Hi, we keep losing end-of-line jobs because we have to buy the robot in. I want our own floor-standing four-axis palletizing robot arm for packing halls. It should take 160 kg at the flange, tool included, and reach 3,150 mm from the first axis to the tool axis, with the load always level. Pallets stand all round it, so it needs a full turn. Pallet centres and edges lie 1.4 to 2.4 m out, and a finished stack is 1.6 m high with its pallet. Speed: at least 110 degrees a second on the three main axes and 250 at the flange. It should come back to a point within 0.5 mm.

The tool face is ISO 9409-1-125, because customers bring their own tools. Please add a simple tool of ours that picks closed cartons from above, 450 x 300 mm or bigger and up to 30 kg. The halls give us 380 V three-phase, 12 kVA, and air at 6 bar. They are dusty, so IP54. The base with its connectors has to fit a plinth of 900 x 750 mm, and the robot must stay under 1,700 kg for the cranes our fitters hire. The control cabinet is a separate job, so leave it out.

We'd build 150 a year, and I'd like each to cost us about 17,000 dollars without the cabinet. We're a machine shop with a sand foundry. Two limits: nothing longer than 1.6 m fits our milling machines, and we have no quenching furnace, only induction hardening.

The designer's answer:

## What 160 kg at 3.15 m asks

The hard cases are a level lower arm, a stretched arm that swings at full speed, and nearly straight arms at the drive's peak.

- **Reach:** the shoulder is 300 mm ahead of axis 1, the arms are 1,260 and 1,390 mm, and the tool axis is 230 mm beyond the wrist pivot. With the angle between the arms kept to 163°, they span 2,621 mm: 300 + 2,621 + 230 = 3,151 mm.
- **Stack:** with the forearm 15° above level and the tool 2.4 m out, the pads' height is 750 + 1,144 + 360 - 176 - 148 = 1,930 mm.
- **Swing:** I estimate 3,300 kg m² at full reach, of which the payload is 160 x 3.15² = 1,590.

## Keeping weight off the elbow

| Question | Chosen | Alternative, and why it loses |
|---|---|---|
| Forearm drive | at the shoulder, through crank and link | At the elbow, motor and reducer (93 kg) add 93 x 9.81 x 1.26 = 1.15 kN m to axis 2 |
| Level tool | two tie rods and an elbow plate | A driven pitch axis must hold 160 x 9.81 x 0.23 = 361 N m, and costs another motor, reducer and drive |
| Lower arm's weight | spring balancer | A counterweight at 0.6 m needs 680 kg for the same 4.0 kN m; the robot then weighs about 2,050 kg |
| Forearm metal | aluminium | Iron adds about 105 kg, or 1.3 kN m on axis 2 |
| Large pieces | sand castings | Weldments need jigs, welding and stress relief for each robot; 150 a year repay patterns, and the foundry is ours |

## Four drives

| Axis | Static need | Rated / peak torque | Speed |
|---|---|---|---|
| 1 turret | acceleration only | 3.14 / 7.84 kN m | 123°/s |
| 2 lower arm | 7.1 kN m when level; at most about 3.3 after the balancer, some 65° from upright (estimates) | 4.90 / 12.25 | 123°/s |
| 3 forearm | (160 + 90) x 9.81 x 1.39 = 3.4 kN m | 4.90 / 12.25 | 128°/s |
| 4 flange | acceleration only | 0.51 / 1.50 | 300°/s |

Axes 1 to 3 each have the same 38 N m servo. On axes 2 and 3 it gives 38 x 159 x 0.82 = 4.95 kN m, which matches the reducer. That is at stall: at 3,000 rpm its 6 kW leave 19 N m, and axis 3's static need alone takes 26, so the motors' heat over a cycle must be worked out before release. Axis 3 turns its motor at 128 / 6 x 159 = 3,390 rpm, under the limit of 3,500. Axis 1 reaches full speed at full reach in 2.15 / (7,840 / 3,300) = 0.9 s.

Axes 1 and 4 use hollow reducers, so that leads and air pass through their middles. Each motor stands beside its axis and drives through a spur stage.

## Shoulder, crank and bowed link

The two shoulder reducers face each other in the turret's cheeks. One carries the lower arm and the other the crank. A spherical roller bearing between crank and arm joins them into one shaft line.

At 163° between the arms, the link's lever about the shoulder is only 590 x sin 161° = 192 mm. The peak torque then puts 12.25 / 0.192 = 64 kN into the link. About 52 kN of it goes to the spherical bearing, which is rated at 166 kN at rest.

A straight link of this depth would pass 192 - 47 = 145 mm from the shoulder axis, and the lower arm's foot has a radius of 152 mm. So the link is bowed by 150 mm. That costs bending: 64 kN x 150 mm on a section modulus of about 58,600 mm³ is 164 MPa, plus 23 MPa of direct stress. Ductile iron GJS-500-7 yields at 320 MPa. Starts and stops repeat this load, and I haven't yet worked out the link's fatigue; if it falls short, the link needs a deeper section.

## Level tool and preloaded pivots

The horns stand at 145° and 32°, so neither parallelogram lies flat within the range. The shortest lever is 475 x sin 11° = 91 mm, at the rear rod with the lower arm 44° back. With the payload's centre on the tool axis, payload and wrist make about 540 N m there, or 6 kN in the rod. I take 9 kN for hard stops.

The pivots need to run without play for the 0.5 mm, so each link pivot has two taper roller bearings, preloaded by shims. Plain bushes would need running clearance at every joint.

## Balancer

Two nested springs of 29 N/mm together pull from the elbow shaft to a lug 283 mm above the shoulder. With the lower arm level they give 14.6 kN x 0.276 m = 4.0 kN m. Without them axis 2 would need a larger reducer. The rod is in tension, so it can't buckle.

## A forearm longer than any mill

The forearm is 2.1 m long. No bearing, cover or pin sits on its cast faces: one jig line-bores hub, nose and tail, and turned housings are shrunk in to carry bearings and pin. They are aluminium too, so they keep their grip when warm.

| Pieces | Material | Process, and what it asks |
|---|---|---|
| Base, turret, lower arm, crank, link, rods | ductile iron | sand cast, milled; 1.5° of draft, 4 mm of stock on faces |
| Forearm, elbow plate, wrist | aluminium A356 | sand cast; wrist and plate milled, forearm line-bored |
| Forearm housings | aluminium 6061-T6 | turned |
| Pins, elbow shaft, bearing sleeves | 42CrMo4 | turned, induction-hardened under the seals, ground |
| Spur gears | 42CrMo4 | finish-hobbed in tempered steel, nitrided outside; no quench |
| Covers, caps, adapters, tool flange, cable tubes | C45 | turned |
| Balancer barrel, rod, piston | S235 tube, hardened shafting, cast iron | turned |
| Balancer springs | spring steel | hot-coiled, shot-peened, preset |
| Guards, hatch, panel, floor plate, gland plates | S235 | laser cut; guards bent |
| Axis 1 stop pin; crush sleeves | S355; S235 | turned, left soft |
| Carton tool | aluminium 6063 and 6061 | sawn extrusion, turned post, laser-cut plates |

## Stops that give way once

Axis 1 turns a full circle, so its stop pin pushes a slide before that meets a pad at 183°. In an overrun the soft pin bends and is renewed. Axis 2 has ring buffers round soft steel sleeves, which crush. Axis 3 has plain buffers.

## Carton tool

Two bars have 54 suction cells of 688 mm². At 0.6 bar of vacuum they hold 54 x 688 x 0.06 = 2.2 kN. Full swing gives 14.5 m/s² at full reach. With friction 0.5 and a factor of 1.5, that carries 2,230 / (1.5 x (9.81 + 29)) = 38 kg, or about 35 kg while the swing also brakes.

## Leads, assembly and service

Motors, reducers, bearings, seals, ejectors and rotary union are bought. Leads and air lines make a 1.4 m loop in the base, which takes 180° of twist at 130° a metre. They rise through axis 1, and one bundle runs on inside both arms. A rotary union with a slip ring keeps axis 4 from twisting anything.

Socket terminals and battery board lie in the base, and without a floor dust and spray would reach them from below. So a steel plate closes it, on a gasket that 12 screws squeeze from 2.4 to 1.6 mm. The plate is let 8 mm into the underside, and the feet still bear: 8 - 1.6 - 4.8 = 1.6 mm stays free under it.

The order is base, turret with its reducer, lower arm and crank with both shoulder drives, forearm, elbow plate, wrist, link, rods, balancer, panel, floor plate and tool. The base stays bolted to an open stand meanwhile, since the turret reducer's screws and the floor plate go in from below. Turret and shoulders take the same M12x80 screws. At the shoulders M12x70 would do, but a 70 that strayed under the turret would hold by 5 mm of thread; of the 80, 80 - 51 = 29 mm goes into the shoulders' 37 mm of thread. Two jack screws hold the balancer at its pins' distance while it is fitted. Pivots have grease nipples, and gauge pins set the axes' zeros.

## Check against the brief

| Target | Verdict |
|---|---|
| 160 kg | the drives hold it within their rated torque; castings and pivots to be tested at full load |
| 3,150 mm reach | met, 3,151 |
| 1.6 m stack, 1.4 to 2.4 m out | met; pads reach 1.93 m at the worst end, so cartons up to 0.3 m high clear the stack, or about 0.2 m if axis 3's new stop takes 5° |
| Full turn | met, 180° each way |
| 110 and 250°/s | met, 123 and 300; axis 4 holds 300 only for a moment |
| 0.5 mm | to be tested |
| 30 kg cartons | about 35 kg calculated; grip on real board to be tested; the tool's 433 x 226 mm fit on a carton of 450 x 300 |
| ISO 9409-1-125 | met: M10 threads on a circle of 125 mm, pilot 160, bore 80 |
| 380 V, 12 kVA; 6 bar | voltage and air met; axis 1 alone gives 7.84 x 2.15 = 16.9 kW as a full-torque ramp ends, so the cabinet must limit or buffer such peaks; draw over a cycle to be worked out and tested |
| IP54 | to be tested; meant for motors, gear rooms, pivots, plugs and the base's inside, which the floor plate closes, while the leads' ways through the other castings are open |
| 900 x 750 mm plinth | met, 797 x 640 with the base's own connectors; 103 mm is left for the cables' plugs |
| Under 1,700 kg | met by estimate, 1,520 with the carton tool |
| Machine limits | met for pins and milled pieces, of which the lower arm is the longest: 152 + 1,260 + 112 = 1,524 mm; the gears (nitrided), the A356 castings (to T6) and the hot-coiled springs need heat treatment outside |
| 17,000 dollars | not costed: prices of the bought units and our shop hours must be added up first; own castings, one type of servo for three axes and no pitch drive serve it |

Weak spots, and what must change:
- At axis 3's upper stop only about 15 mm is left. An unbraked overrun at full speed and load would break the forearm, so the controller's limit and the brake must stop it. Both can fail, so this stop needs a crush sleeve like axis 2's, its force and stroke worked out to spare the forearm; that may cost some lift over the stack. With 5° given up for it, as much as axis 2's sleeves take, the pads still reach 750 + 1,156 + 241 - 176 - 148 = 1,823 mm.
- At the stop the balancer springs keep about 56 and 59 mm above solid. For hot-coiled springs under a changing load EN 13906 asks for about 109 and 106, so their life is to be tested. A broken spring throws part of the arm's weight on axis 2's brake, so both must be laid out anew with the full clearance, and the brake checked to hold the arm with one gone. In the same barrel and at the same stress I estimate a fifth less pull, which leaves axis 2 about 3.3 + 0.2 x 4.0 = 4.1 kN m, still under its rated 4.90.
- Several castings have square cut edges that must be deburred by hand.

I have yet to draw axis 3's stop and the new springs in the model below. Both hold up its release, as do the open sums on the motors' heat and the link's fatigue.

design.py (build123d, millimetres) builds the pieces and their assembly, and ends with product, the parts list, where each made piece names the folder of its shop programs. Its other words: bodies: what moves as one, the first standing still; joins: how the copies of a body hold; joints: a tree, each at 0 in the pose drawn; stops: copies that meet at the end of a range; loops: pins that close a linkage; couples: gears, screws, belts and cables; followers: pushed along until they touch; springs: their two ends; cables: drawn only; order: each copy with the way it comes from, and how far; show: about six seconds of the product at work; stands: false if it is held, hung or bolted down; mounted: what a wall, door or bench holds; pushed: stays until it is moved on; yearly: how many are made in a year; spec: the ratings, loads, sizes and flows of such a product; drives: what moves each axis; tools: tool points with their payload. Part 1 of 5:

FILE: design.py
"""Four-axis palletizing robot: 160 kg payload, 3150 mm reach.

Turret, links and wrist are drawn from the side: X along the link, Y across it, Z toward the tie rods' side, with Z = 0 in the plane of axes 1 and 4.
Turned pieces are drawn as half sections of (diameter, z, chamfer). A casting is its raw shape less what is machined off it."""

import math
from functools import cache
from typing import NamedTuple

from build123d import *


# ---------------------------------------------------------------- axes and links
SHOULDER = (300, 750)  # ahead of axis 1, and above the floor
ARM = 1260  # shoulder to elbow
FOREARM = 1390  # elbow to wrist pivot
WRIST_REACH = 230  # wrist pivot to axis 4
CRANK, CRANK_LEAD = 590, 178  # crank and forearm tail: length, and angle from the forearm
REAR_HORN = (475, 145)  # length and angle, on turret and elbow plate
FRONT_HORN = (485, 32)  # on elbow plate and wrist
LUG = 283  # the balancer's anchor above the shoulder
LEAN, DROOP = 19, 63
LEAN_STOPS, DROOP_STOPS, SWING_STOP = (-45, 101), (-16, 122), 183  # the controller keeps to -44 to 100, -15 to 121, and 180 each way

DRAFT = 1.5
MILL_STOCK = 4  # on the cast faces that are milled
BORE_STOCK = 5  # a side, in cored bores
FIT = 0.03  # comes off pins and spigots
GRIP = 0.02  # of a journal in its bearing, m5, and of a bearing in an iron or steel bore, N7
SLIP = 0.02  # comes off a journal whose cones slide on and are clamped by an end plate, g6
ALLOY_GRIP = 0.04  # of a bearing in an aluminium bore, which grows as it warms
GAP = 2  # between a seal cover and what it turns beside
CAST_GAP = 6  # between what moves and a face that stays as cast
SPIGOT, SHIM = 3, 0.5  # of a bearing cover; the shim under it is picked from 0.1 to 1 for a preload of 0.04
CUP = SPIGOT + SHIM  # a cup's back lies so far under the face of its eye
END_GAP = 1  # a pin ends so far short of its end plate, which then clamps the cones
PITCH = {3: 0.5, 4: 0.7, 5: 0.8, 6: 1, 8: 1.25, 10: 1.5, 12: 1.75, 16: 2, 20: 2.5}
CLEAR = {3: 3.4, 4: 4.5, 5: 5.5, 6: 6.6, 8: 9, 10: 11, 12: 13.5, 16: 17.5, 20: 22}
CAP_HEAD = {3: (5.5, 2.5), 4: (7, 3), 5: (8.5, 4), 6: (10, 5), 8: (13, 6), 10: (16, 8), 12: (18, 10), 16: (24, 14), 20: (30, 17)}  # ISO 4762: head, key
SUNK_KEY = {4: 2.5, 5: 3, 6: 4, 8: 5, 10: 6, 12: 8}  # ISO 10642
SUNK_HEAD = 2.24  # times the thread
G14, G14_PITCH = 13.16, 1.337  # ISO 228 G1/4 air ports


class Ring(NamedTuple):
    """A circle of screws."""
    d: float
    count: int
    screw: int
    start: float = 0


class Bearing(NamedTuple):
    """A taper roller bearing, with the bore of its shim, the shoulder that its cone bears on, and the lip seal that goes with it."""
    name: str
    bore: float
    outside: float
    width: float
    cup: float
    cone: float
    shim: float
    shoulder: float
    shank: float
    seal: float
    seal_width: float

    @property
    def seat(self):
        return self.outside - GRIP

    @property
    def setback(self):
        """From the cup's back to the cone's small face."""
        return self.width - self.cone

    @property
    def lip_seal(self):
        return (self.shank, self.seal, self.seal_width)


class HoleSize(NamedTuple):
    """A drilled, reamed or tapped hole. depth: of the full diameter, or of the thread; drilled: of a thread's core hole."""
    d: float
    depth: float
    through: bool = False
    pitch: float = 0
    drilled: float = 0
    reamed: bool = False
    sink: float = 0
    counterbore: tuple = ()
    both_ends: bool = False  # are countersunk


def tapped(screw, depth, through=False, pitch=None, drilled=None):
    pitch = pitch or PITCH[screw]
    return HoleSize(screw, depth, through, pitch, drilled or (depth if through else depth + math.ceil(3 * pitch)))


def clearance(screw, depth):
    return HoleSize(CLEAR[screw], depth, True)


def countersunk(screw, depth):
    return HoleSize(CLEAR[screw], depth, True, sink=SUNK_HEAD * screw)


def gauge_hole(depth, through=False):
    """For the pin of 10 that sets an axis to zero."""
    return HoleSize(10, depth, through, reamed=True)


def grease_port(depth):
    """M10x1 for a nipple or a plug, and the passage behind it."""
    return tapped(10, 12, pitch=1, drilled=depth)


def nipple_hole(depth):
    """M6 for a pivot's nipple, and the passage behind it."""
    return tapped(6, 7, drilled=depth)


def counterbored(screw, depth, sunk):
    return HoleSize(CLEAR[screw], depth, True, counterbore=(CAP_HEAD[screw][0] + (1 if screw < 8 else 2), sunk))


def polar(length, angle, start=(0, 0)):
    return (start[0] + length * math.cos(math.radians(angle)), start[1] + length * math.sin(math.radians(angle)))


def bearing_of(a, b):
    """The direction from point a to point b, in degrees."""
    return math.degrees(math.atan2(b[1] - a[1], b[0] - a[0]))


def side(point, angle=0):
    """A link's frame in the robot."""
    return Location(Plane((point[0], 0, point[1]), x_dir=(*polar(1, angle)[:1], 0, polar(1, angle)[1]), z_dir=(0, -1, 0)))


def near(point, z):
    """On a face that looks toward +Z."""
    return Pos(*point, z)


def far(point, z):
    """On a face that looks toward -Z."""
    return Pos(*point, z) * Rot(180, 0, 0)


def upward(x, y, z=0):
    """On a face of a link that looks toward +Y."""
    return Pos(x, y, z) * Rot(-90, 0, 0)


def downward(x, y, z=0):
    return Pos(x, y, z) * Rot(90, 0, 0)


def outward(radius, angle, z=0, centre=(0, 0)):
    """On a round face about Z."""
    return Pos(*polar(radius, angle, centre), z) * Rot(0, 0, angle) * Rot(0, 90, 0)


def up(z):
    return Pos(0, 0, z)


def down(z):
    return far((0, 0), z)


def around(ring, face=Location()):
    return [face * Pos(*polar(ring.d / 2, ring.start + 360 * k / ring.count)) for k in range(ring.count)]


def on(face, points):
    return [face * Pos(*p) for p in points]


def xy(face):
    return (face.position.X, face.position.Y)


def corners(x, y):
    return [(x, y), (-x, y), (-x, -y), (x, -y)]


# ---------------------------------------------------------------- features that many pieces share
def chamfered(points):
    """A half section's corners as (radius, z), with the chamfers cut."""
    plain, out = [Vector(p[0] / 2, p[1]) for p in points], []
    for k, p in enumerate(points):
        beside = (plain[k - 1], plain[(k + 1) % len(plain)])
        out += [plain[k] + (q - plain[k]).normalized() * p[2] for q in beside] if len(p) > 2 else [plain[k]]
    return [(v.X, v.Y) for v in out]


def half_section(points):
    with BuildSketch(Plane.XZ, mode=Mode.PRIVATE) as section:
        Polygon(*chamfered(points), align=None)
    return section.sketch


def core_drill(hole):
    return round(hole.d - hole.pitch + 0.01, 1) if hole.pitch else hole.d


@cache
def hole_shape(hole):
    """What a hole takes away, from its face at z = 0 downward."""
    core, depth = core_drill(hole), hole.drilled or hole.depth
    if hole.counterbore:
        mouth = [(hole.counterbore[0], 0), (hole.counterbore[0], -hole.counterbore[1]), (hole.d, -hole.counterbore[1])]
    else:
        mouth = [(hole.sink, 0), (hole.d, (hole.d - hole.sink) / 2)] if hole.sink else [(hole.d, 0)]
    thread = [(hole.d, -hole.depth), (core, -hole.depth)] if depth > hole.depth else []
    last = core if thread else hole.d
    if hole.both_ends:
        end = [(last, (hole.sink - last) / 2 - depth), (hole.sink, -depth), (0, -depth)]
    else:
        end = [(last, -depth), (0, -depth - (0 if hole.through else 0.3 * last))]
    with BuildPart(mode=Mode.PRIVATE) as shape:
        revolve(half_section([(0, 0), *mouth, *thread, *end]), Axis.Z)
    return shape.part


def holes(table):
    """All holes of a table of (hole, places)."""
    return [place * hole_shape(hole) for hole, places in table for place in places]


def bored(d, depth):
    """A fine through bore, with a lead-in at both ends."""
    return HoleSize(d, depth, True, reamed=True, sink=d + 2, both_ends=True)


def belt(*circles):
    """The outline that runs anticlockwise round circles (x, y, r); it passes inside those with a negative r."""
    spans = []
    for (x0, y0, r0), (x1, y1, r1) in zip(circles, circles[1:] + circles[:1]):
        normal = bearing_of((x0, y0), (x1, y1)) - math.degrees(math.acos(max(min((r0 - r1) / math.hypot(x1 - x0, y1 - y0), 1), -1)))
        leave, reach = polar(r0, normal, (x0, y0)), polar(r1, normal, (x1, y1))
        spans.append((leave, reach if math.dist(leave, reach) > 0.01 else leave, normal))
    with BuildSketch(mode=Mode.PRIVATE) as outline:
        with BuildLine():
            for (x, y, r), before, after in zip(circles, spans[-1:] + spans, spans):
                turn = (after[2] - before[2]) % 360 - (360 if r < 0 else 0)
                ThreePointArc(before[1], polar(r, before[2] + turn / 2, (x, y)), after[0])
                if after[0] != after[1]:
                    Line(after[0], after[1])
        make_face()
    return outline.sketch


def hollow(a, b, r):
    """For a belt: the hollow of radius r that runs from circle a into circle b."""
    span, to_a, to_b = math.dist(a[:2], b[:2]), a[2] + r, b[2] + r
    return (*polar(to_a, bearing_of(a, b) - math.degrees(math.acos((span ** 2 + to_a ** 2 - to_b ** 2) / (2 * span * to_a))), a), -r)


def sharp(sketch):
    """The corners of a sketch, without the points where its edges run on smoothly."""
    def ways(v):
        return [e % end for e in sketch.edges() for end in (0, 1) if (e @ end - Vector(v)).length < 1e-4]
    return [v for v in sketch.vertices() if ways(v)[0].cross(ways(v)[1]).length > 0.05]


def pad(outline, z0, z1, edge=0, draft=DRAFT):
    """A drafted pad (or the room of a pocket) from z0 to z1, with its far edge rounded."""
    with BuildPart(mode=Mode.PRIVATE) as block:
        extrude((up(z0) * outline).faces(), amount=abs(z1 - z0), dir=(0, 0, math.copysign(1, z1 - z0)), taper=draft)
        if edge:
            fillet(block.edges().group_by(Axis.Z)[-1 if z1 > z0 else 0], edge)
    return block.part


def boss(point, d, z0, z1, parting=0, edge=4, draft=DRAFT):
    """A round boss from z0 to z1 that is d across at the parting; with a negative draft, a cored hole."""
    def across(z):
        return d - 2 * abs(z - parting) * math.tan(math.radians(draft))
    with BuildPart(mode=Mode.PRIVATE) as shape:
        revolve(half_section([(0, z0), (across(z0), z0), *[(d, parting)] * (z0 < parting < z1), (across(z1), z1), (0, z1)]), Axis.Z)
        if edge:
            fillet([e for e in shape.edges().filter_by(GeomType.CIRCLE) if abs(e.arc_center.Z - parting) > 1e-3], edge)
    return Pos(*point) * shape.part


def cored(point, bore, z0, z1, parting=0):
    """The cast hole that leaves stock for a bore."""
    rise = max(z1 - parting, parting - z0) * math.tan(math.radians(DRAFT))
    return boss(point, bore - 2 * BORE_STOCK - rise, z0, z1, parting, 0, -DRAFT)


def lug_face(x, y, z, turn=0):
    """On a lug's drafted top, which looks toward +Y before it is turned about Z."""
    return Pos(x, y, z) * Rot(0, 0, turn) * Rot(math.copysign(2 * DRAFT, z) - 90, 0, 0)


def lug(face, length, beyond, depth=30):
    """A lug that runs from the parting at Z = 0 to so far beyond the middle of its face."""
    middle, way = face.position, Plane(face).x_dir
    with BuildSketch(mode=Mode.PRIVATE) as outline:
        with Locations(Location((middle.X, middle.Y), bearing_of((0, 0), (way.X, way.Y))) * Pos(0, abs(middle.Z) * math.tan(math.radians(2 * DRAFT)))):
            RectangleRounded(length, depth, 4, align=(Align.CENTER, Align.MAX))
    return pad(outline.sketch, 0, middle.Z + math.copysign(beyond, middle.Z), draft=2 * DRAFT)


def skims(table):
    """What facing takes off, for a table of (face, diameter) or (face, diameter, height)."""
    return [face * Solid.make_cylinder(d / 2, height[0] if height else 2 * MILL_STOCK) for face, d, *height in table]


def fair(rows, count):
    """Rows at even steps along X, on smooth curves through the given ones."""
    rates = [[(v - u) / (b[0] - a[0]) for u, v in zip(a, b)] for a, b in zip(rows, rows[1:])]
    slopes = [rates[0], *([2 * p * q / (p + q) if p * q > 0 else 0 for p, q in zip(a, b)] for a, b in zip(rates, rates[1:])), rates[-1]]
    out = []
    for i in range(count):
        x = rows[0][0] + (rows[-1][0] - rows[0][0]) * i / (count - 1)
        k = max(j for j in range(len(rows) - 1) if rows[j][0] <= x)
        h = rows[k + 1][0] - rows[k][0]
        t = (x - rows[k][0]) / h
        out.append([(1 + 2 * t) * (1 - t) ** 2 * a + t * (1 - t) ** 2 * h * p + t * t * (3 - 2 * t) * b + t * t * (t - 1) * h * q
                    for a, b, p, q in zip(rows[k], rows[k + 1], slopes[k], slopes[k + 1])])
    return out


def beam(rows, count, corner, wall=0, crease=()):
    """A smooth box beam along X through rows (x, y0, y1, z0, z1), drafted from Z = 0. With wall: the room in it. crease: rows (x, y, depth) of a step in its +Z side."""
    rows, steps, sections = fair(rows, count), fair(crease, count) if crease else [None] * count, []
    lean = math.tan(math.radians(2 * DRAFT))
    for k, ((x, *sizes), step) in enumerate(zip(rows, steps)):
        a, b = rows[max(k - 1, 0)], rows[min(k + 1, count - 1)]
        y0, y1, z0, z1 = (v + way * wall * math.hypot(1, (q - p) / (b[0] - a[0])) for v, way, p, q in zip(sizes, (1, -1, 1, -1), a[1:], b[1:]))
        low = z1 - (step[2] if step else 0)
        with BuildSketch(Plane.YZ.offset(x), mode=Mode.PRIVATE) as section:
            Polygon((y0, 0), (y0 - z0 * lean, z0), (y1 + z0 * lean, z0), (y1, 0), (y1 - z1 * lean, z1),
                    *([(step[1], z1), (step[1] - 24, low)] if step else []), (y0 + low * lean, low), align=None)
            fillet([v for v in section.vertices() if abs(v.Y) > 1 and min(v.X - y0, y1 - v.X) < 12], corner)
        sections.append(section.sketch.face().outer_wire())
    return Solid.make_loft(sections)


def gear_outline(module, teeth, backlash):
    """Involute teeth of 20 degrees, the first centred on X."""
    pitch = module * teeth / 2
    base, root, tip = pitch * math.cos(math.radians(20)), pitch - 1.25 * module, pitch + module

    def half(r):
        press = math.acos(min(base / r, 1))
        return math.degrees((math.pi * module / 2 - backlash) / (2 * pitch) + math.tan(math.radians(20)) - math.radians(20) - math.tan(press) + press)
    foot = root + 0.3 * module
    toe = half(foot) + math.degrees(0.2 * module / root)
    with BuildSketch(mode=Mode.PRIVATE) as outline:
        with BuildLine():
            for middle in (360 * k / teeth for k in range(teeth)):
                for way in (-1, 1):
                    Line(polar(root, middle + way * toe), polar(foot, middle + way * half(foot)))
                    ThreePointArc(*(polar(r, middle + way * half(r)) for r in (foot, pitch, tip)))
                ThreePointArc(*(polar(tip, middle + way * half(tip)) for way in (-1, 0, 1)))
                ThreePointArc(polar(root, middle + toe), polar(root, middle + 180 / teeth), polar(root, middle + 360 / teeth - toe))
        make_face()
    return outline.sketch


# ---------------------------------------------------------------- bought units
class Reducer(NamedTuple):
    """A two-stage cycloidal reducer with its own main bearings; z = 0 is the carrier's face."""
    name: str
    ratio: float
    flange: float
    body: float
    flange_z: tuple
    length: float
    face: float
    pilot: float
    bore: float
    crank_circle: float
    sun: float
    case_screws: Ring
    face_screws: Ring
    grease_way: tuple  # radius and angle of the hole through the carrier's floor
    dowel: tuple  # likewise; it lets the carrier go on only where the grease ways meet
    kilograms: float


class Servo(NamedTuple):
    """An AC servo motor with brake and encoder; z = 0 is its flange, and its shaft points to -Z."""
    name: str
    square: float
    flange: float
    pilot: float
    screws: Ring
    shaft: float
    shaft_length: float
    key: tuple  # DIN 6885 A: width, height, length, depth in the shaft, depth in the hub
    body: float
    rear: float
    length: float
    kilograms: float


class Stage(NamedTuple):
    """A spur stage from a motor to the centre gear of a hollow reducer."""
    module: float
    pinion: int
    wheel: int
    width: float
    lift: float
    hub: float
    sleeve: float
    screws: Ring  # they stand outside the bearing, which is pressed on first
    bearing: tuple  # above the wheel, in the housing: bore, outside, width


WAIST_REDUCER = Reducer("hollow cycloidal reducer, RV-320C class, 35.6 to 1, 3136 N m", 35.6, 440, 382, (55, 120), 143, 330, 200, 138, 224, 132, Ring(410, 16, 12, 11.25), Ring(280, 12, 16, 15), (142, 60), (142, 240), 80)
SHOULDER_REDUCER = Reducer("cycloidal reducer, RV-500N class, 159 to 1, 4900 N m", 159, 325, 284, (90, 118), 132, 240, 110, 64, 129, 40, Ring(305, 28, 12), Ring(186, 9, 20), (98, 180), (98, 60), 57)
WRIST_REDUCER = Reducer("hollow cycloidal reducer, RV-100C class, 36.75 to 1, 980 N m", 36.75, 250, 200, (41, 63), 79, 168, 90, 72, 112, 68, Ring(228, 12, 10, 15), Ring(132, 6, 10, 15), (72, -45), (72, 135), 19.5)
PILOT = 6  # length of the carriers' and motors' pilots
# Each reducer is flushed from end to end: one port lies on its motor's side, the other behind its carrier
GREASE_WAY, PORT_RING, PORT_RECESS = 8, (9, 2), (13.4, 1.5)
DOWEL_LENGTH, CARRIER_DOWEL = 20, 10  # so far it stands out of a carrier
DOWEL_HEAD, DOWEL_FLANK = (9.9, 8), 30  # a diamond: across its lands and across its relieved sides; the slope of its flanks
BIG_SERVO = Servo("AC servo motor, frame 180, 380 V, 6 kW at 3000 rpm, 38 N m at stall, 110 N m peak, 1.6 N m/A, 3500 rpm at most, 24 V brake, PTC thermal protector, 17-bit absolute encoder, oil seal on the shaft", 180, 22, 114.3, Ring(200, 4, 12, 45), 35, 65, (10, 8, 50, 5, 3.3), 250, 335, 385, 36)
SMALL_SERVO = Servo("AC servo motor, frame 130, 380 V, 2 kW at 3000 rpm, 8 N m at stall, 24 N m peak, 1.3 N m/A, 4200 rpm at most, 24 V brake, PTC thermal protector, 17-bit absolute encoder, oil seal on the shaft", 130, 14, 110, Ring(145, 4, 8, 45), 22, 50, (6, 6, 32, 3.5, 2.8), 125, 180, 212, 9)
SHAFT_COLLAR = 8  # flange to the shaft's shoulder
SERVO_SEAL = (12, 5)  # in a motor's pilot, it keeps the gear room's grease from bearing and brake: so much larger than the journal, and its width
SHAFT_SCREW = 10
WAIST_STAGE = Stage(3, 25, 95, 25, 16, 192, 100, Ring(172, 6, 8), (110, 140, 16))  # with a 6822
WRIST_STAGE = Stage(2, 44, 96, 18, 25, 122, 50, Ring(106, 6, 6), (60, 78, 10))  # with a 6812
BACKLASH = 0.12
WHEEL_SHOULDER, BEARING_FLOAT = 3, 1  # under a wheel's bearing, and above it
WASHER = 8  # end plates of pins and motor shafts

SMALL = Bearing("32008", 40, 68, 19, 14.5, 19, 61, 46, 50, 62, 7)  # tie rods and balancer
MEDIUM = Bearing("30210", 50, 90, 21.75, 17, 20, 80, 58, 62, 80, 7)  # drive link and wrist
LARGE = Bearing("32920", 100, 140, 25, 20, 25, 131, 109, 115, 130, 12)  # elbow
# Between crank and lower arm, close to the drive link's plane: it takes four fifths of that link's force, 14 kN at full reach and 52 at the drive's peak, and is rated 166 at rest
STUB_BEARING = (60, 110, 34)  # 22212, sealed

# ---------------------------------------------------------------- pivots
COVER = 8  # flange of a seal cover, and head of a pin
CAP = 12  # flange of a closed cap
SEAL_BACKING = 1.5  # of a cover, behind its seal; the seal then leaves the bearing's cage 2 to 5 of room
LEAD_IN = 25  # degrees: a cone to DIN 3760 leads each lip from a cone's shoulder on to its land
SMALL_EYE, SMALL_CARRIER = 2 * (SMALL.width + CUP), 65
SMALL_COVER, REAR_CAP = 102, 114
SMALL_SCREWS, SMALL_PIN_SCREWS = Ring(84, 4, 6, 45), Ring(76, 6, 6)
MEDIUM_EYE, MEDIUM_CARRIER = 2 * (MEDIUM.width + CUP), 63
MEDIUM_COVER, WRIST_CAP = 122, 156
MEDIUM_SCREWS, MEDIUM_PIN_SCREWS = Ring(105, 4, 6, 45), Ring(92, 6, 8)
ELBOW_COVER, ELBOW_COVER_THICK, PLATE_COVER_THICK = 196, 12, 14
ELBOW_SCREWS, PLATE_SCREWS = Ring(170, 6, 8, 15), Ring(174, 12, 8, 15)
SHAFT_END_SCREWS, SHAFT_FLANGE_SCREWS = Ring(78, 8, 10, 22.5), Ring(146, 6, 10, 30)
SHAFT_FLANGE, SHAFT_FLANGE_THICK = 172, 14
PORT, LINER = 56, (58, 22)  # a way for the harness through a cast wall; outside and length of the rubber in it

# ---------------------------------------------------------------- places across the robot (Z of the side view)
CHEEK_FACE, CHEEK_BACK, CHEEK_WEB, CHEEK_BOSS = 272, 222, 244, 185
SHOULDER_OUTPUT = CHEEK_BACK - SHOULDER_REDUCER.flange_z[0]
SHOULDER_MOTOR = 294
HORN_FACE = 285  # also the elbow plate's
PLATE_BACK = HORN_FACE - SMALL_CARRIER
PLATE_HUB_BACK = 182
LUG_FACE = -276
CRANK_BACK = 95
CRANK_FACE = CRANK_BACK + MEDIUM_CARRIER
TAIL_FORK = (CRANK_BACK - GAP - 2 * COVER - MEDIUM_EYE - CAST_GAP, -25)  # the far ear
TAIL_EAR = CRANK_BACK - GAP + CAST_GAP  # the inside of the near one
FOREARM_HUB, FOREARM_NOSE = 108, 52
EAR_IN, EAR_OUT = FOREARM_HUB + ELBOW_COVER_THICK + CAST_GAP, 166
WRIST_IN, WRIST_OUT = FOREARM_NOSE + COVER + CAST_GAP, PLATE_BACK - 2 * (GAP + COVER) - SMALL_EYE
SMALL_MIDDLE, MEDIUM_MIDDLE = GAP + COVER + SMALL_EYE / 2, GAP + COVER + MEDIUM_EYE / 2

# ---------------------------------------------------------------- points in the links' own frames
HORN = polar(*REAR_HORN, SHOULDER)
ANCHOR = (SHOULDER[0], SHOULDER[1] + LUG)
REAR, FRONT = polar(*REAR_HORN), polar(*FRONT_HORN)
TAIL = polar(CRANK, CRANK_LEAD)
ORIGIN, ARM_END, NOSE, CRANK_END = (0, 0), (ARM, 0), (FOREARM, 0), (CRANK, 0)


def face_screw_angles(r):
    """The carrier's screws stand in its three posts, or evenly round a hollow one."""
    ring = r.face_screws
    if r is SHOULDER_REDUCER:
        return [120 * post + 20.5 * k for post in range(3) for k in (-1, 0, 1)]
    return [ring.start + 360 * k / ring.count for k in range(ring.count)]


def face_screws(r, face):
    return on(face, [polar(r.face_screws.d / 2, a) for a in face_screw_angles(r)])


def grease_way(r, carrier=Location()):
    return carrier * Pos(*polar(*r.grease_way))


def dowel_place(r, carrier=Location()):
    return carrier * Pos(*polar(*r.dowel))


def carrier_seat_holes(r, carrier, depth):
    """The grease way and the dowel's hole, in the face that a carrier is bolted to."""
    return [(HoleSize(GREASE_WAY, depth), [grease_way(r, carrier)]), (HoleSize(10, CARRIER_DOWEL + 2, reamed=True), [dowel_place(r, carrier)])]


def centres(stage):
    return stage.module * (stage.pinion + stage.wheel) / 2


def bearing_top(stage):
    """Above the underside of a wheel's teeth."""
    return stage.width + WHEEL_SHOULDER + stage.bearing[2]


# ---------------------------------------------------------------- end stops
# Axis 1: a pin under the turret pushes a slide along a slot in the base until that meets a pad, so that the axis turns a little more than once round.
# The pad is for slow runs. An overrun at full speed, load and reach brings 7.6 kJ: the soft pin then bends at 13 kN m, or 175 kN, through 35 degrees, stops the axis within 12, and is renewed.
# Finger, cover and the pin's socket stay elastic under that force.
SWING_RADIUS, STOP_PIN_ROOT, STOP_PIN_TIP = 272, 56, 40
STOP_PIN_FLANGE, STOP_PIN_SPIGOT, STOP_PIN_SCREWS = (96, 12), 105, Ring(80, 4, 8, 45)
SLIDE_FOOT, SLIDE_FINGER, SLIDE_PLAY, SLIDE_PAD = (72, 100, 30), (40, 48, 75), 0.4, (50, 28, 14)  # foot and finger: across the slot, along it, and height
SLIDE_TRAVEL = round((STOP_PIN_TIP + SLIDE_FINGER[1]) / 2 - polar(SWING_RADIUS, SWING_STOP)[1])
SLOT = (SLIDE_FOOT[0] + SLIDE_PLAY, 2 * (SLIDE_TRAVEL + SLIDE_PAD[2]) + SLIDE_FOOT[1], 11)  # width, length, corners
SLOT_DEPTH = SLIDE_FOOT[2] + SLIDE_PLAY
SLOT_COVER, SLOT_SCREWS = (130, 280, 19.05), [(x, y) for x in (-50, 50) for y in (-112, -32, 0, 32, 112)]
# Axes 2 and 3: the arm's foot and the crank have two dogs each, which meet the buffers on two blocks under the shoulder.
STOP_RADIUS, STOP_BUFFER, STOP_BLOCK_TOP = 195, (63, 32), 160
STOP_RAYS = {2: {1: -86, -1: -126}, 3: {1: -80, -1: -118}}  # from the shoulder along the face of the front buffer, which looks anticlockwise, and of the rear one
STOP_MIDDLES = {2: -98, 3: 127}  # Z
# Each buffer of axis 2 is a ring round a soft steel sleeve, for the rear parallelogram lies flat at -55, and the rear rod meets the motor of axis 3 at 107.
# A degree past the ring the dog lands on the sleeve, which bears the drive's peak. An overrun crushes it and is spent by -50 or 106; it is then renewed.
CRUSH_D, CRUSH_BORE, CRUSH_LENGTH, CRUSH_FLOOR = 28, 18, 28, 4
DOG_TIP, DOG_WIDTH, DOG_GAUGE = 228, 58, (205, -28)
ARM_DOGS = {-1: STOP_RAYS[2][1] - 90 + LEAN_STOPS[1], 1: STOP_RAYS[2][-1] - 90 + LEAN_STOPS[0]}
CRANK_DOGS = {-1: STOP_RAYS[3][1] - CRANK_LEAD + DROOP_STOPS[1], 1: STOP_RAYS[3][-1] - CRANK_LEAD + DROOP_STOPS[0]}


def dog(way, angle):
    """Its face lies on the ray at this angle, and looks anticlockwise (1) or clockwise (-1)."""
    circles = [(60, -80), (DOG_TIP - 14, 10 - DOG_WIDTH), (DOG_TIP - 12, -10), (60, -10)]
    return Rot(0, 0, angle) * belt(*[(x, way * y, 10) for x, y in circles[::way]])


def dog_gauge(dogs, turn=0, centre=ORIGIN):
    """Where the gauge hole of a link's rear dog lies."""
    return polar(math.hypot(*DOG_GAUGE), dogs[1] + bearing_of(ORIGIN, DOG_GAUGE) + turn, centre)


def stop_seat(axis, way):
    return Pos(*SHOULDER, STOP_MIDDLES[axis]) * Rot(0, 0, STOP_RAYS[axis][way]) * Pos(STOP_RADIUS, -way * STOP_BUFFER[1]) * Rot(-90 * way, 0, 0)


def slot_outline():
    with BuildSketch(mode=Mode.PRIVATE) as slot:
        RectangleRounded(*SLOT)
    return slot.sketch


# ---------------------------------------------------------------- base
BASE_LENGTH, BASE_WIDTH, BASE_FLANGE, BASE_PAD = 720, 640, 50, 4
BASE_TOP, BASE_DECK, BASE_WALL = 330, 45, 28
BASE_FOOT_D, BASE_TOP_D = 590, 452
FOOT_PAD = 170
ANCHORS = [*corners(320, 230), *corners(270, 280)]  # eight M20 anchors
LOCATORS = [(205, 290), (-205, 290)]  # the bare base is slung through its bore; the robot is hoisted by its lower arm
BASE_CLAMPS = [*corners(100, 298), *corners(306, 70)[::3]]  # hold it on the mill
BOX_FACE, BOX_WIDTH, BOX_HEIGHT, BOX_MIDDLE, BOX_WALL = -400, 270, 230, 140, 20
PANEL_FACE = Location(Plane((BOX_FACE, 0, BOX_MIDDLE), x_dir=(0, -1, 0), z_dir=(-1, 0, 0)))
PANEL_SCREWS = [*corners(BOX_WIDTH / 2 - 14, BOX_HEIGHT / 2 - 14), (0, BOX_HEIGHT / 2 - 10), (0, 10 - BOX_HEIGHT / 2)]
ANCHOR_PAD, ANCHOR_PAD_TOP = 116, BASE_FLANGE + 5
ANCHOR_PADS = corners(295, 255)
FEET = corners((BASE_LENGTH - FOOT_PAD) / 2 - 6, (BASE_WIDTH - FOOT_PAD) / 2 - 6)
SLOT_FACE, PEDESTAL_BACK = near((-SWING_RADIUS, 0), BASE_TOP), -SWING_RADIUS - SLOT_COVER[0] / 2 - 4
PEDESTAL = (190, SLOT[1] + 54)
WAIST_GAUGE = (-196, -130)  # a pin through the turret's floor enters it with axis 1 at zero
BASE_GREASE, BASE_EARTH = outward(BASE_TOP_D / 2 + 2, WAIST_REDUCER.grease_way[1], BASE_TOP - 15), far((-118, 0), BASE_TOP - BASE_DECK) * Rot(0, 0, 180)
# A sealed plate closes the base from below; it is let in so far that the feet still bear
FLOOR_SINK, FLOOR_RECESS, FLOOR_D, FLOOR_SCREWS = 8, 600, 596, Ring(570, 12, 6, 15)
FLOOR_FACE = down(FLOOR_SINK)
BASE_CLAMP_HOLES = [(clearance(6, BASE_FLANGE - BASE_PAD), on(up(BASE_FLANGE), BASE_CLAMPS))]
BASE_BORE = (bored(WAIST_REDUCER.pilot, BASE_DECK), [up(BASE_TOP)])
BASE_MILL_HOLES = [
    (clearance(16, BASE_DECK), face_screws(WAIST_REDUCER, up(BASE_TOP))),
    *carrier_seat_holes(WAIST_REDUCER, up(BASE_TOP), 15),
    (tapped(12, 24), on(SLOT_FACE, SLOT_SCREWS)),
    (gauge_hole(20), [near(WAIST_GAUGE, BASE_TOP)]),
]
BASE_JIG_HOLES = [
    (clearance(20, ANCHOR_PAD_TOP), on(up(ANCHOR_PAD_TOP), ANCHORS)),
    (HoleSize(20, BASE_FLANGE, True, reamed=True), on(up(BASE_FLANGE), LOCATORS)),
    (tapped(6, 14), [*on(PANEL_FACE, PANEL_SCREWS), BASE_EARTH]),
    (tapped(6, 16), around(FLOOR_SCREWS, FLOOR_FACE)),
    (grease_port(BASE_TOP_D / 2 + 2 - WAIST_REDUCER.grease_way[0]), [BASE_GREASE]),
]
DECK_PAD = 316
BASE_PADS = [(near(p, ANCHOR_PAD_TOP), ANCHOR_PAD + 4) for p in ANCHOR_PADS]
BASE_FACES = [(up(BASE_TOP), 2 * BASE_LENGTH), (down(BASE_TOP - BASE_DECK), DECK_PAD + 4), (down(0), 2 * BASE_LENGTH), (PANEL_FACE, 2 * BOX_WIDTH), *BASE_PADS]


@cache
def base_tunnel():
    """The way from the connector panel into the base; its roof rises under the stop's pedestal."""
    with BuildPart() as room:
        with BuildSketch(Plane(PANEL_FACE * up(MILL_STOCK))):
            RectangleRounded(BOX_WIDTH - 2 * BOX_WALL - 10, BOX_HEIGHT - 2 * BOX_WALL, 30)
        extrude(amount=-240)
        with BuildSketch(Plane.YZ.offset(PEDESTAL_BACK + 24)):
            with Locations((0, BASE_TOP - BASE_DECK - 2)):
                RectangleRounded(BOX_WIDTH - 2 * BOX_WALL - 16, 120, 20, align=(Align.CENTER, Align.MAX))
        extrude(amount=140)
    return room.part


@cache
def base_hollow():
    ceiling, inside = BASE_TOP - BASE_DECK + 4, 2 * BASE_WALL
    with BuildPart() as room:
        revolve(half_section([(0, -10), (BASE_FOOT_D - inside + 6, -10), (BASE_FOOT_D - inside, BASE_FLANGE), (BASE_TOP_D - inside + 12, ceiling), (0, ceiling)]), Axis.Z)
        fillet(room.edges().filter_by(GeomType.CIRCLE).sort_by(Axis.Z)[-1], 14)
        add(boss(ORIGIN, DECK_PAD, BASE_TOP - BASE_DECK - MILL_STOCK, ceiling + 1, ceiling + 1, 0, 10), mode=Mode.SUBTRACT)
    return room.part


@cache
def base_casting():
    top, roof = BASE_TOP + MILL_STOCK, BOX_MIDDLE + BOX_HEIGHT / 2
    with BuildPart() as base:
        with BuildSketch(mode=Mode.PRIVATE) as flange:
            Rectangle(BASE_LENGTH, BASE_WIDTH)
            with Locations((BASE_LENGTH / 2, 0)):
                Trapezoid(280, 80, 45, rotation=90, align=(Align.CENTER, Align.CENTER), mode=Mode.SUBTRACT)
            fillet(flange.vertices(), 24)
        add(pad(flange.sketch, BASE_PAD, BASE_FLANGE, 5))
        for foot in FEET:
            add(pad(Pos(*foot) * belt(*[(*c, 20) for c in corners(FOOT_PAD / 2 - 20, FOOT_PAD / 2 - 20)]), BASE_PAD, -MILL_STOCK, draft=10))
        for face, d in BASE_PADS:
            add(boss(xy(face), d - 4, BASE_FLANGE - 2, ANCHOR_PAD_TOP + MILL_STOCK, BASE_FLANGE - 2, 0, 10))
        with BuildSketch(mode=Mode.PRIVATE) as pedestal:  # for the stop's slide
            with Locations((PEDESTAL_BACK, 0)):
                RectangleRounded(*PEDESTAL, 14, align=(Align.MIN, Align.CENTER))
        add(pad(pedestal.sketch, roof - 14, top))
        revolve(half_section([(0, BASE_FLANGE), (BASE_FOOT_D, BASE_FLANGE), (BASE_TOP_D + 4, top - 24), (BASE_TOP_D, top, 4), (0, top)]), Axis.Z)
        for angle in (45, 135, 225, 315):  # ribs to the feet
            for z, reach, thick in ((BASE_FLANGE, 328, 26), (BASE_FLANGE + 24, 326, 24), (top - 50, 222, 14)):
                with BuildSketch(Plane.XY.offset(z).rotated((0, 0, angle))):
                    with Locations((200, 0)):
                        Rectangle(reach - 200, thick, align=(Align.MIN, Align.CENTER))
            loft(ruled=True)
        with BuildSketch(Plane(PANEL_FACE * up(MILL_STOCK))):  # connector box
            RectangleRounded(BOX_WIDTH, BOX_HEIGHT, 14)
        extrude(amount=-220)
        add([base_hollow(), base_tunnel()], mode=Mode.SUBTRACT)
        add(cored(ORIGIN, WAIST_REDUCER.pilot, BASE_TOP - 50, BASE_TOP + 5, BASE_TOP + 5), mode=Mode.SUBTRACT)
    return base.part


def make_base():
    with BuildPart() as base:
        add(base_casting())
        add(skims(BASE_FACES), mode=Mode.SUBTRACT)
        extrude(SLOT_FACE * slot_outline(), amount=-SLOT_DEPTH, mode=Mode.SUBTRACT)
        add(seats([(down(0), FLOOR_RECESS, FLOOR_SINK)]), mode=Mode.SUBTRACT)
        add(holes([BASE_BORE, *BASE_CLAMP_HOLES, *BASE_MILL_HOLES, *BASE_JIG_HOLES]), mode=Mode.SUBTRACT)
    return base.part


# ---------------------------------------------------------------- turret
TURRET_SEAT = BASE_TOP + WAIST_REDUCER.flange_z[1]
TURRET_BOTTOM, TURRET_FLOOR, DRUM_TOP, DRUM_D = TURRET_SEAT + 3, 478, 536, 444
BRIDGE_BACK, BRIDGE_TOP = -80, 497  # between the cheeks the floor is thicker
GEAR_ROOM_TOP, SPIGOT_DEPTH = 520, 25
TUB_CENTRE, TUB_WALL, TUB_RIM = -38, 16, (540, 632)  # the rim rises from the back to the cheeks
TURRET_FRONT = 330
RING_D, RECESS_D, HORN_D, LUG_D = 372, SHOULDER_REDUCER.flange + 7, 122, 128
RIB = 20
WAIST_MOTOR = polar(centres(WAIST_STAGE), 213.75)  # x and Z
WAIST_MOTOR_SEAT, WAIST_SEAL_TOP = 560, 548
WAIST_SEAL, WAIST_BOSS_D = (WAIST_STAGE.sleeve, 120, 10), 170
WAIST_WHEEL_Z = BASE_TOP + WAIST_REDUCER.length + WAIST_STAGE.lift
CHEEK_PORT = (272, 530)  # the shoulder motors' leads pass here
CLAMP_HOLES, HORN_CLAMP_HOLE = [(85, 790), (60, 590), (116, 556)], (-10, 930)  # hold it on the mill
TURRET_DRAINS = [(-258, 40), (-200, 160), (180, 176), (300, 176), (180, -176), (300, -176)]  # x and Z
WAIST_MOTOR_FACE = upward(WAIST_MOTOR[0], WAIST_MOTOR_SEAT, WAIST_MOTOR[1])
WAIST_GREASE = upward(60, DRUM_TOP + 4, -140)  # out; it goes in at the base
STOP_PIN_FACE, STOP_BOSS_TOP, STOP_BOSS_D = downward(SWING_RADIUS, TURRET_SEAT), 560, STOP_PIN_FLANGE[0] + 8  # the pin's socket runs through, for a drift
STOP_SEATS, CRUSH_SEATS = [stop_seat(3, -1), stop_seat(3, 1)], [stop_seat(2, -1), stop_seat(2, 1)]
TURRET_EYES = [upward(206, STOP_BOSS_TOP), upward(-35, DRUM_TOP, 200), upward(-35, DRUM_TOP, -200)]  # M12, for the turret with its reducer
# On the far side (1) and the near one (-1) two clips hold a shoulder motor's leads down, 25 and more from the sweep of dogs and crank: x, height and Z of the screw, and the leads' heading
DRUM_CLIPS, FLOOR_CLIP = {1: (127, DRUM_TOP, 151, 29), -1: (141, DRUM_TOP, 81, 82)}, (216, BRIDGE_TOP, 169, 8)
TURRET_CLIPS = {way: [upward(x, y, -way * z) * Rot(0, 0, 90 - way * (90 - heading)) for x, y, z, heading in (clip, FLOOR_CLIP)] for way, clip in DRUM_CLIPS.items()}
GLAND_EARS = Ring(146, 2, 6, 105)
CHEEKS = (near(SHOULDER, CHEEK_BACK), far(SHOULDER, -CHEEK_BACK))
TURRET_HOLES = [
    (tapped(12, CHEEK_BACK - CHEEK_BOSS, True), [p for cheek in CHEEKS for p in around(SHOULDER_REDUCER.case_screws, cheek)]),
    (tapped(12, 18, drilled=22), around(WAIST_REDUCER.case_screws, downward(0, TURRET_SEAT))),  # they end under the pinion's room
    (tapped(12, 22), around(BIG_SERVO.screws, WAIST_MOTOR_FACE)),
    (tapped(10, DRUM_TOP + 4 - GEAR_ROOM_TOP, True, 1), [WAIST_GREASE]),
    (tapped(8, 22), around(STOP_PIN_SCREWS, STOP_PIN_FACE)),
    (tapped(6, 12), around(GLAND_EARS, upward(0, WAIST_MOTOR_SEAT))),
    (bored(SMALL.shank, SMALL_CARRIER), [near(HORN, HORN_FACE), far(ANCHOR, LUG_FACE)]),
]
TURRET_JIG_HOLES = [
    (clearance(6, CHEEK_WEB - CHEEK_BACK), [near(HORN_CLAMP_HOLE, CHEEK_WEB), *[face for p in CLAMP_HOLES for face in (near(p, CHEEK_WEB), far(p, -CHEEK_WEB))]]),
    (clearance(6, TURRET_FLOOR - TURRET_BOTTOM), [upward(x, TURRET_FLOOR, z) for x, z in TURRET_DRAINS if x < BRIDGE_BACK]),
    (clearance(6, BRIDGE_TOP - TURRET_BOTTOM), [upward(x, BRIDGE_TOP, z) for x, z in TURRET_DRAINS if x > BRIDGE_BACK]),
]
TURRET_PIN_HOLES = [(tapped(6, 14), around(SMALL_PIN_SCREWS, far(HORN, PLATE_BACK)) + around(SMALL_PIN_SCREWS, near(ANCHOR, LUG_FACE + SMALL_CARRIER)))]
TURRET_FITTING_HOLES = [(tapped(10, 17), STOP_SEATS), (tapped(8, 19), CRUSH_SEATS), (tapped(12, 24), TURRET_EYES), (tapped(6, 12), TURRET_CLIPS[1] + TURRET_CLIPS[-1])]
# Gauge pins pass here into the base, into the arm's dog with the arm upright, and into the crank's with the forearm level
TURRET_GAUGES = [(gauge_hole(TURRET_FLOOR - TURRET_BOTTOM, True), [upward(WAIST_GAUGE[0], TURRET_FLOOR, -WAIST_GAUGE[1])]),
                 (gauge_hole(CHEEK_WEB - CHEEK_BACK, True), [far(dog_gauge(ARM_DOGS, 90, SHOULDER), -CHEEK_WEB), near(dog_gauge(CRANK_DOGS, CRANK_LEAD, SHOULDER), CHEEK_WEB)])]
TURRET_INNER_FACES = [(far(HORN, PLATE_BACK), HORN_D), (near(ANCHOR, LUG_FACE + SMALL_CARRIER), LUG_D)]
TURRET_FACES = [(near(HORN, HORN_FACE), HORN_D), (far(ANCHOR, LUG_FACE), LUG_D), *[(cheek, RECESS_D - 4) for cheek in CHEEKS],
                (downward(0, TURRET_SEAT), DRUM_D + 4), (WAIST_MOTOR_FACE, 244), (upward(0, WAIST_MOTOR_SEAT), WAIST_BOSS_D + 6), (WAIST_GREASE, 32), (STOP_PIN_FACE, STOP_PIN_FLANGE[0] + 8)]
# face, diameter, depth
TURRET_SEATS = [*[(cheek, SHOULDER_REDUCER.body, CHEEK_BACK - CHEEK_BOSS) for cheek in CHEEKS], (downward(0, TURRET_SEAT), WAIST_REDUCER.body, SPIGOT_DEPTH),
                (WAIST_MOTOR_FACE, BIG_SERVO.pilot, PILOT + 2), (upward(0, WAIST_MOTOR_SEAT), WAIST_SEAL[1], WAIST_MOTOR_SEAT - WAIST_SEAL_TOP + WAIST_SEAL[2] + 0.5),
                (downward(0, GEAR_ROOM_TOP), WAIST_STAGE.bearing[1] - GRIP, WAIST_WHEEL_Z + bearing_top(WAIST_STAGE) + BEARING_FLOAT - GEAR_ROOM_TOP), (STOP_PIN_FACE, STOP_PIN_ROOT, STOP_BOSS_TOP - TURRET_SEAT)]


def seats(table):
    """Milled seats, each with a lead-in of 1 mm."""
    with BuildPart(mode=Mode.PRIVATE) as rooms:
        for face, d, depth in table:
            add(face * Solid.revolve(half_section([(0, 0), (d + 2, 0), (d, -1), (d, -depth), (0, -depth)]).face(), 360, Axis.Z))
    return rooms.part


def cheek_outline(horn):
    """The near cheek ends in the rear rod's horn, the far one in the balancer's lug."""
    foot = [(-10, TURRET_BOTTOM + 12, 12), (TURRET_FRONT - 14, TURRET_BOTTOM + 14, 14), (*SHOULDER, RING_D / 2)]
    if horn:
        return belt(*foot, (*HORN, HORN_D / 2), (-236, 762, -232))
    return belt(*foot, (*ANCHOR, LUG_D / 2), (-236, 900, -300), (10, 600, 32))


@cache
def cheek_pockets(horn):
    """The sunk panels between a cheek's rim, ring and ribs."""
    with BuildSketch() as panels:
        add(cheek_outline(horn))
        offset(amount=-RIB)
        with Locations(SHOULDER):
            Circle(RING_D / 2 + 4, mode=Mode.SUBTRACT)
        with Locations(HORN if horn else ANCHOR):
            Circle(HORN_D / 2 + 14, mode=Mode.SUBTRACT)
        for a, b in [((-40, 864), (160, 828))] * horn + [((-40, 634), (170, 706)), ((246, 630), (150, 460))]:
            with Locations(Location(((a[0] + b[0]) / 2, (a[1] + b[1]) / 2), bearing_of(a, b))):
                Rectangle(math.dist(a, b), RIB + 2, mode=Mode.SUBTRACT)
        offset(amount=-7, kind=Kind.INTERSECTION)
        offset(amount=7)
    return [pad(panel, CHEEK_FACE + 0.5, CHEEK_WEB, 4, 5) for panel in panels.faces()]


@cache
def cheek(horn):
    """A cheek, drawn on the near side."""
    with BuildPart() as plate:
        add(pad(cheek_outline(horn), CHEEK_BACK, CHEEK_FACE, 5))
        add(boss(SHOULDER, RING_D - 8, CHEEK_BOSS, CHEEK_BACK + 1, CHEEK_BACK + 1, 0))
        add(cheek_pockets(horn), mode=Mode.SUBTRACT)
        if horn:
            add(boss(HORN, HORN_D - 8, PLATE_BACK - MILL_STOCK, HORN_FACE + MILL_STOCK, CHEEK_BACK + 4, 1.5))
            ear = [(*polar(156, 20, SHOULDER), 10), (468, 874, 26), (452, 916, 18), (*polar(156, 66, SHOULDER), 10)]
            with BuildSketch(mode=Mode.PRIVATE) as sunk:
                add(belt(*ear))
                offset(amount=-9)
                with Locations(SHOULDER):
                    Circle(RING_D / 2 + 3, mode=Mode.SUBTRACT)
                fillet(sharp(sunk.sketch), 4)
            add(pad(belt(*ear), CHEEK_BACK + 2, CHEEK_FACE - 2, 3))
            add(pad(sunk.sketch, CHEEK_FACE, CHEEK_WEB + 8, 0, 3), mode=Mode.SUBTRACT)
        else:
            add(boss(ANCHOR, LUG_D - 8, -LUG_FACE - SMALL_CARRIER - MILL_STOCK, -LUG_FACE + MILL_STOCK, CHEEK_BACK + 4, 1.5))
        add(boss(SHOULDER, RECESS_D - 3, CHEEK_BACK + MILL_STOCK, CHEEK_FACE + 1, CHEEK_BACK + MILL_STOCK, 0, -DRAFT), mode=Mode.SUBTRACT)
        add(cored(SHOULDER, SHOULDER_REDUCER.body, CHEEK_BOSS - 1, CHEEK_FACE, CHEEK_BOSS - 1), mode=Mode.SUBTRACT)
        add(boss(CHEEK_PORT, PORT, CHEEK_BACK - 1, CHEEK_FACE + 1, CHEEK_BACK - 1, 0, -DRAFT), mode=Mode.SUBTRACT)
    return plate.part

@cache
def waist_gear_room():
    """Under the turret's floor: the room of centre wheel and pinion, and the holes to the motor and for the cable sleeve."""
    with BuildPart() as room:
        add(upward(0, 0) * boss(ORIGIN, WAIST_REDUCER.body - 2 * BORE_STOCK, TURRET_SEAT - 10, GEAR_ROOM_TOP, TURRET_SEAT - 10, 6))
        add(TURRET_CLIPS[-1][0] * boss(ORIGIN, 22, GEAR_ROOM_TOP - DRUM_TOP - 8, 0, 0, 2), mode=Mode.SUBTRACT)  # under a clip's thread
        add(upward(WAIST_MOTOR[0], 0, WAIST_MOTOR[1]) * boss(ORIGIN, 104, TURRET_FLOOR + 1, WAIST_MOTOR_SEAT + 10, TURRET_FLOOR + 1, 0))
        add(upward(0, 0) * boss(ORIGIN, WAIST_STAGE.sleeve + 10, GEAR_ROOM_TOP - 1, WAIST_MOTOR_SEAT + 10, GEAR_ROOM_TOP - 1, 0))
    return room.part


@cache
def turret_casting():
    plan, motor = Plane(upward(0, 0)), (WAIST_MOTOR[0], -WAIST_MOTOR[1])
    with BuildPart() as turret:
        with BuildSketch(plan.offset(TURRET_BOTTOM)):  # the tub round the axis 1 motor
            with Locations((TUB_CENTRE, 0)):
                Circle(CHEEK_FACE - 6)
                Circle(CHEEK_FACE - 6 - TUB_WALL, mode=Mode.SUBTRACT)
                Rectangle(400, 600, align=(Align.MIN, Align.CENTER), mode=Mode.SUBTRACT)
                with Locations((0, CHEEK_FACE - 6 - TUB_WALL / 2), (0, 6 + TUB_WALL / 2 - CHEEK_FACE)):
                    Rectangle(34, TUB_WALL, align=(Align.MIN, Align.CENTER))
        extrude(amount=TUB_RIM[1] - TURRET_BOTTOM)
        with BuildSketch():
            with BuildLine():
                Spline((-320, TUB_RIM[0] - 8), (-220, TUB_RIM[0]), (-120, TUB_RIM[0] + 28), (-40, TUB_RIM[1] - 22), (0, TUB_RIM[1] + 20))
                Polyline((0, TUB_RIM[1] + 20), (-320, TUB_RIM[1] + 20), (-320, TUB_RIM[0] - 8))
            make_face()
            with Locations(Location((-178, 506), 3)):  # drain slots
                SlotOverall(130, 28)
        extrude(amount=CHEEK_FACE, both=True, mode=Mode.SUBTRACT)
        with BuildSketch(plan.offset(TURRET_BOTTOM)):  # floor
            with Locations((TUB_CENTRE, 0)):
                Circle(CHEEK_FACE - 6)
                Rectangle(TURRET_FRONT - 14 - TUB_CENTRE, 2 * (CHEEK_BACK + 10), align=(Align.MIN, Align.CENTER))
        extrude(amount=TURRET_FLOOR - TURRET_BOTTOM)
        with BuildSketch():
            with Locations((BRIDGE_BACK, TURRET_FLOOR - 2)):
                Trapezoid(TURRET_FRONT - 14 - BRIDGE_BACK, BRIDGE_TOP - TURRET_FLOOR + 2, 40, 90, align=Align.MIN)
        extrude(amount=CHEEK_BACK + 10, both=True)
        add(plan * boss(ORIGIN, DRUM_D - 6, TURRET_SEAT - MILL_STOCK, DRUM_TOP, TURRET_BOTTOM + 4, 3))
        add(plan * boss(ORIGIN, WAIST_BOSS_D, DRUM_TOP - 1, WAIST_MOTOR_SEAT + MILL_STOCK - 0.5, DRUM_TOP - 1, 2))
        add(plan * boss(motor, 150, TURRET_FLOOR - 1, WAIST_MOTOR_SEAT - 20, TURRET_FLOOR - 1, 0))
        with BuildSketch(Plane(WAIST_MOTOR_FACE).offset(MILL_STOCK)):
            RectangleRounded(BIG_SERVO.square, BIG_SERVO.square, 24)
        extrude(amount=-34 - MILL_STOCK)
        add([face * boss(ORIGIN, d, -5, MILL_STOCK, -5, 0) for face, d in ((WAIST_GREASE, 28), (STOP_PIN_FACE, STOP_PIN_FLANGE[0] + 4))])
        add(plan * pad(belt((200, 0, STOP_BOSS_D / 2 - 12), (SWING_RADIUS, 0, STOP_BOSS_D / 2)), TURRET_BOTTOM + 1, STOP_BOSS_TOP, 4))  # the stop pin's boss, tied to the drum
        add(plan * boss((SWING_RADIUS, 0), STOP_PIN_ROOT - 2 * BORE_STOCK, TURRET_SEAT - 10, STOP_BOSS_TOP + 10, edge=0, draft=0), mode=Mode.SUBTRACT)
        for axis, z in STOP_MIDDLES.items():  # the buffers' blocks
            with BuildSketch(Plane.XY.offset(z)) as block:
                Polygon(*[xy(stop_seat(axis, way) * Pos(reach - STOP_RADIUS, 0)) for way, reach in ((1, 262), (1, STOP_BLOCK_TOP), (-1, STOP_BLOCK_TOP), (-1, 292))], align=None)
                fillet(block.vertices().sort_by(Axis.Y)[2:], 3)
            extrude(amount=STOP_BUFFER[0] / 2 + 1, both=True)
        add(cheek(True))
        add(mirror(cheek(False), Plane.XY, mode=Mode.PRIVATE))
        add(waist_gear_room(), mode=Mode.SUBTRACT)
    return turret.part


def make_turret():
    with BuildPart() as turret:
        add(turret_casting())
        add(skims(TURRET_FACES + TURRET_INNER_FACES), mode=Mode.SUBTRACT)
        add(seats(TURRET_SEATS), mode=Mode.SUBTRACT)
        add(holes(TURRET_HOLES + TURRET_JIG_HOLES + TURRET_PIN_HOLES + TURRET_FITTING_HOLES + TURRET_GAUGES), mode=Mode.SUBTRACT)
    return turret.part


# ---------------------------------------------------------------- lower arm
ARM_ROWS = [(0, -144, 132, -128, 84), (200, -178, 96, -128, 86), (380, -190, 66, -131, 91), (520, -194, 46, -136, 103), (700, -191, 34, -145, 121),
            (900, -172, 50, -154, 141), (1050, -150, 74, -159, 155), (1180, -122, 94, -161, 161), (ARM, -102, 102, -161, 161)]
ARM_CREASE = [(0, 20, 13), (200, -22, 13), (400, -70, 12), (600, -100, 8), (800, -108, 1.5), (1000, -85, 0.3), (ARM, -30, 0.3)]
ARM_WALL, ARM_FOOT_D, ARM_EAR_D = 12, 304, 220
FOOT_NEAR, FOOT_WALLS, STUB_BOSS = 88, (35, 28), (164, 40)  # the boss is the seat of the crank's bearing: diameter and length
FORK_ROOT = 1090
ARM_PORT = downward(0, ARM_FOOT_D / 2, -20)  # the harness enters the back of its foot
HATCH_FACE = Pos(710, -42, 126.5) * Rot(0, -5.7, 0)
HATCH = [(-170, -45), (-30, -52), (112, -47), (165, 52), (20, 44), (-98, 50)]
HATCH_SCREWS = [(-143, -33), (104, -35), (143, 39), (-92, 37)]
TAIL_STOP, ARM_BOSS = lug_face(688, 52, 62), lug_face(200, 108, 60)
TAIL_STOP_SIZE, TAIL_STOP_SCREWS = (100, 60, 30), [(-32, 0), (32, 0)]
BACK_BUFFER, FRONT_BUFFER = lug_face(935, 72, 30), lug_face(930, -178, 70, 187)
FOLD_STOP = Pos(1082, -181, -66) * Rot(0, 0, 242) * upward(0, 0)  # meets the forearm's underside
ARM_DOGS_Z = (STOP_MIDDLES[2] + STOP_BUFFER[0] / 2, ARM_ROWS[0][3] + 1)
ARM_GREASE_RADIUS = ARM_FOOT_D / 2 - 2.5
ARM_GREASE = outward(ARM_GREASE_RADIUS, SHOULDER_REDUCER.grease_way[1], 18 - SHOULDER_OUTPUT)  # out
ARM_SHELF = -118  # inside, across from the hand hole: for the harness's clip and the earth lead
ARM_CLIP, ARM_EARTH = near((745, -56), ARM_SHELF), near((680, -56), ARM_SHELF) * Rot(0, 0, 180)
# The robot is hoisted by an M20 eye bolt of 1200 kg on each ear, from a spreader of 400, with axis 2 at -2 and axis 3 at 55: it then hangs upright, and the slings touch nothing
ARM_EYES = [lug_face(ARM + ARM_EAR_D / 2 + 2, 0, way * (EAR_IN + EAR_OUT) / 2, -90) for way in (1, -1)]
ARM_CLAMPS = [(row, y) for row, ys in ((ARM_ROWS[1], (-110, 50)), (ARM_ROWS[5], (-120, 0))) for y in ys]  # hold it on the table
LOWER_ARM_FACES = [(far(ORIGIN, -SHOULDER_OUTPUT), ARM_FOOT_D), (near(ARM_END, EAR_OUT), ARM_EAR_D), (far(ARM_END, -EAR_OUT), ARM_EAR_D)]
LOWER_ARM_BORES = [(bored(STUB_BEARING[1] - GRIP, FOOT_NEAR + SHOULDER_OUTPUT), [near(ORIGIN, FOOT_NEAR)]), (bored(LARGE.shank, 2 * EAR_OUT), [near(ARM_END, EAR_OUT)])]
LOWER_ARM_CLAMP_HOLES = [(clearance(6, 30), [face for (x, _, _, z0, z1), y in ARM_CLAMPS for face in (near((x, y), z1 + 1), far((x, y), z0 - 1))])]
LOWER_ARM_HOLES = [
    (tapped(SHOULDER_REDUCER.face_screws.screw, FOOT_WALLS[0], True), face_screws(SHOULDER_REDUCER, far(ORIGIN, -SHOULDER_OUTPUT))),
    (tapped(10, 22), around(SHAFT_FLANGE_SCREWS, far(ARM_END, -EAR_OUT))),
    (tapped(5, 9), on(HATCH_FACE, HATCH_SCREWS)),
    (tapped(8, 15), on(TAIL_STOP, TAIL_STOP_SCREWS)),
    (tapped(10, 17), [BACK_BUFFER, FRONT_BUFFER, FOLD_STOP]),
    (tapped(20, 34), ARM_EYES),
    (tapped(6, 12), [ARM_CLIP, ARM_EARTH]),
    *carrier_seat_holes(SHOULDER_REDUCER, down(-SHOULDER_OUTPUT), 18),
    (grease_port(ARM_GREASE_RADIUS - SHOULDER_REDUCER.grease_way[0]), [ARM_GREASE]),
    (gauge_hole(20), [far(dog_gauge(ARM_DOGS), ARM_DOGS_Z[1])]),
]


@cache
def lower_arm_body():
    with BuildPart() as arm:
        add(beam(ARM_ROWS, 15, 20, crease=ARM_CREASE))
        add(boss(ORIGIN, ARM_FOOT_D, -SHOULDER_OUTPUT - MILL_STOCK, FOOT_NEAR, edge=3))
        add(boss(ARM_END, ARM_EAR_D, -EAR_OUT - MILL_STOCK, EAR_OUT + MILL_STOCK, edge=3))
        with BuildSketch(Plane(HATCH_FACE)):
            Polygon(*HATCH, align=None)
        extrude(amount=-11, taper=-10)
        add([lug(TAIL_STOP, TAIL_STOP_SIZE[0] + 22, TAIL_STOP_SIZE[1] / 2 + 3, 40), lug(BACK_BUFFER, 84, 40, 36), lug(FRONT_BUFFER, 68, 32, 24), lug(ARM_BOSS, 28, 8)])
        add([lug(face, 62, (EAR_OUT - EAR_IN) / 2 - 0.5, 40) for face in ARM_EYES])
        with BuildSketch(Plane(FOLD_STOP)):
            RectangleRounded(STOP_BUFFER[0] + 3, STOP_BUFFER[0] + 3, 10)
        extrude(amount=-110)
        add([pad(dog(*place), *ARM_DOGS_Z, 3) for place in ARM_DOGS.items()])
    return arm.part
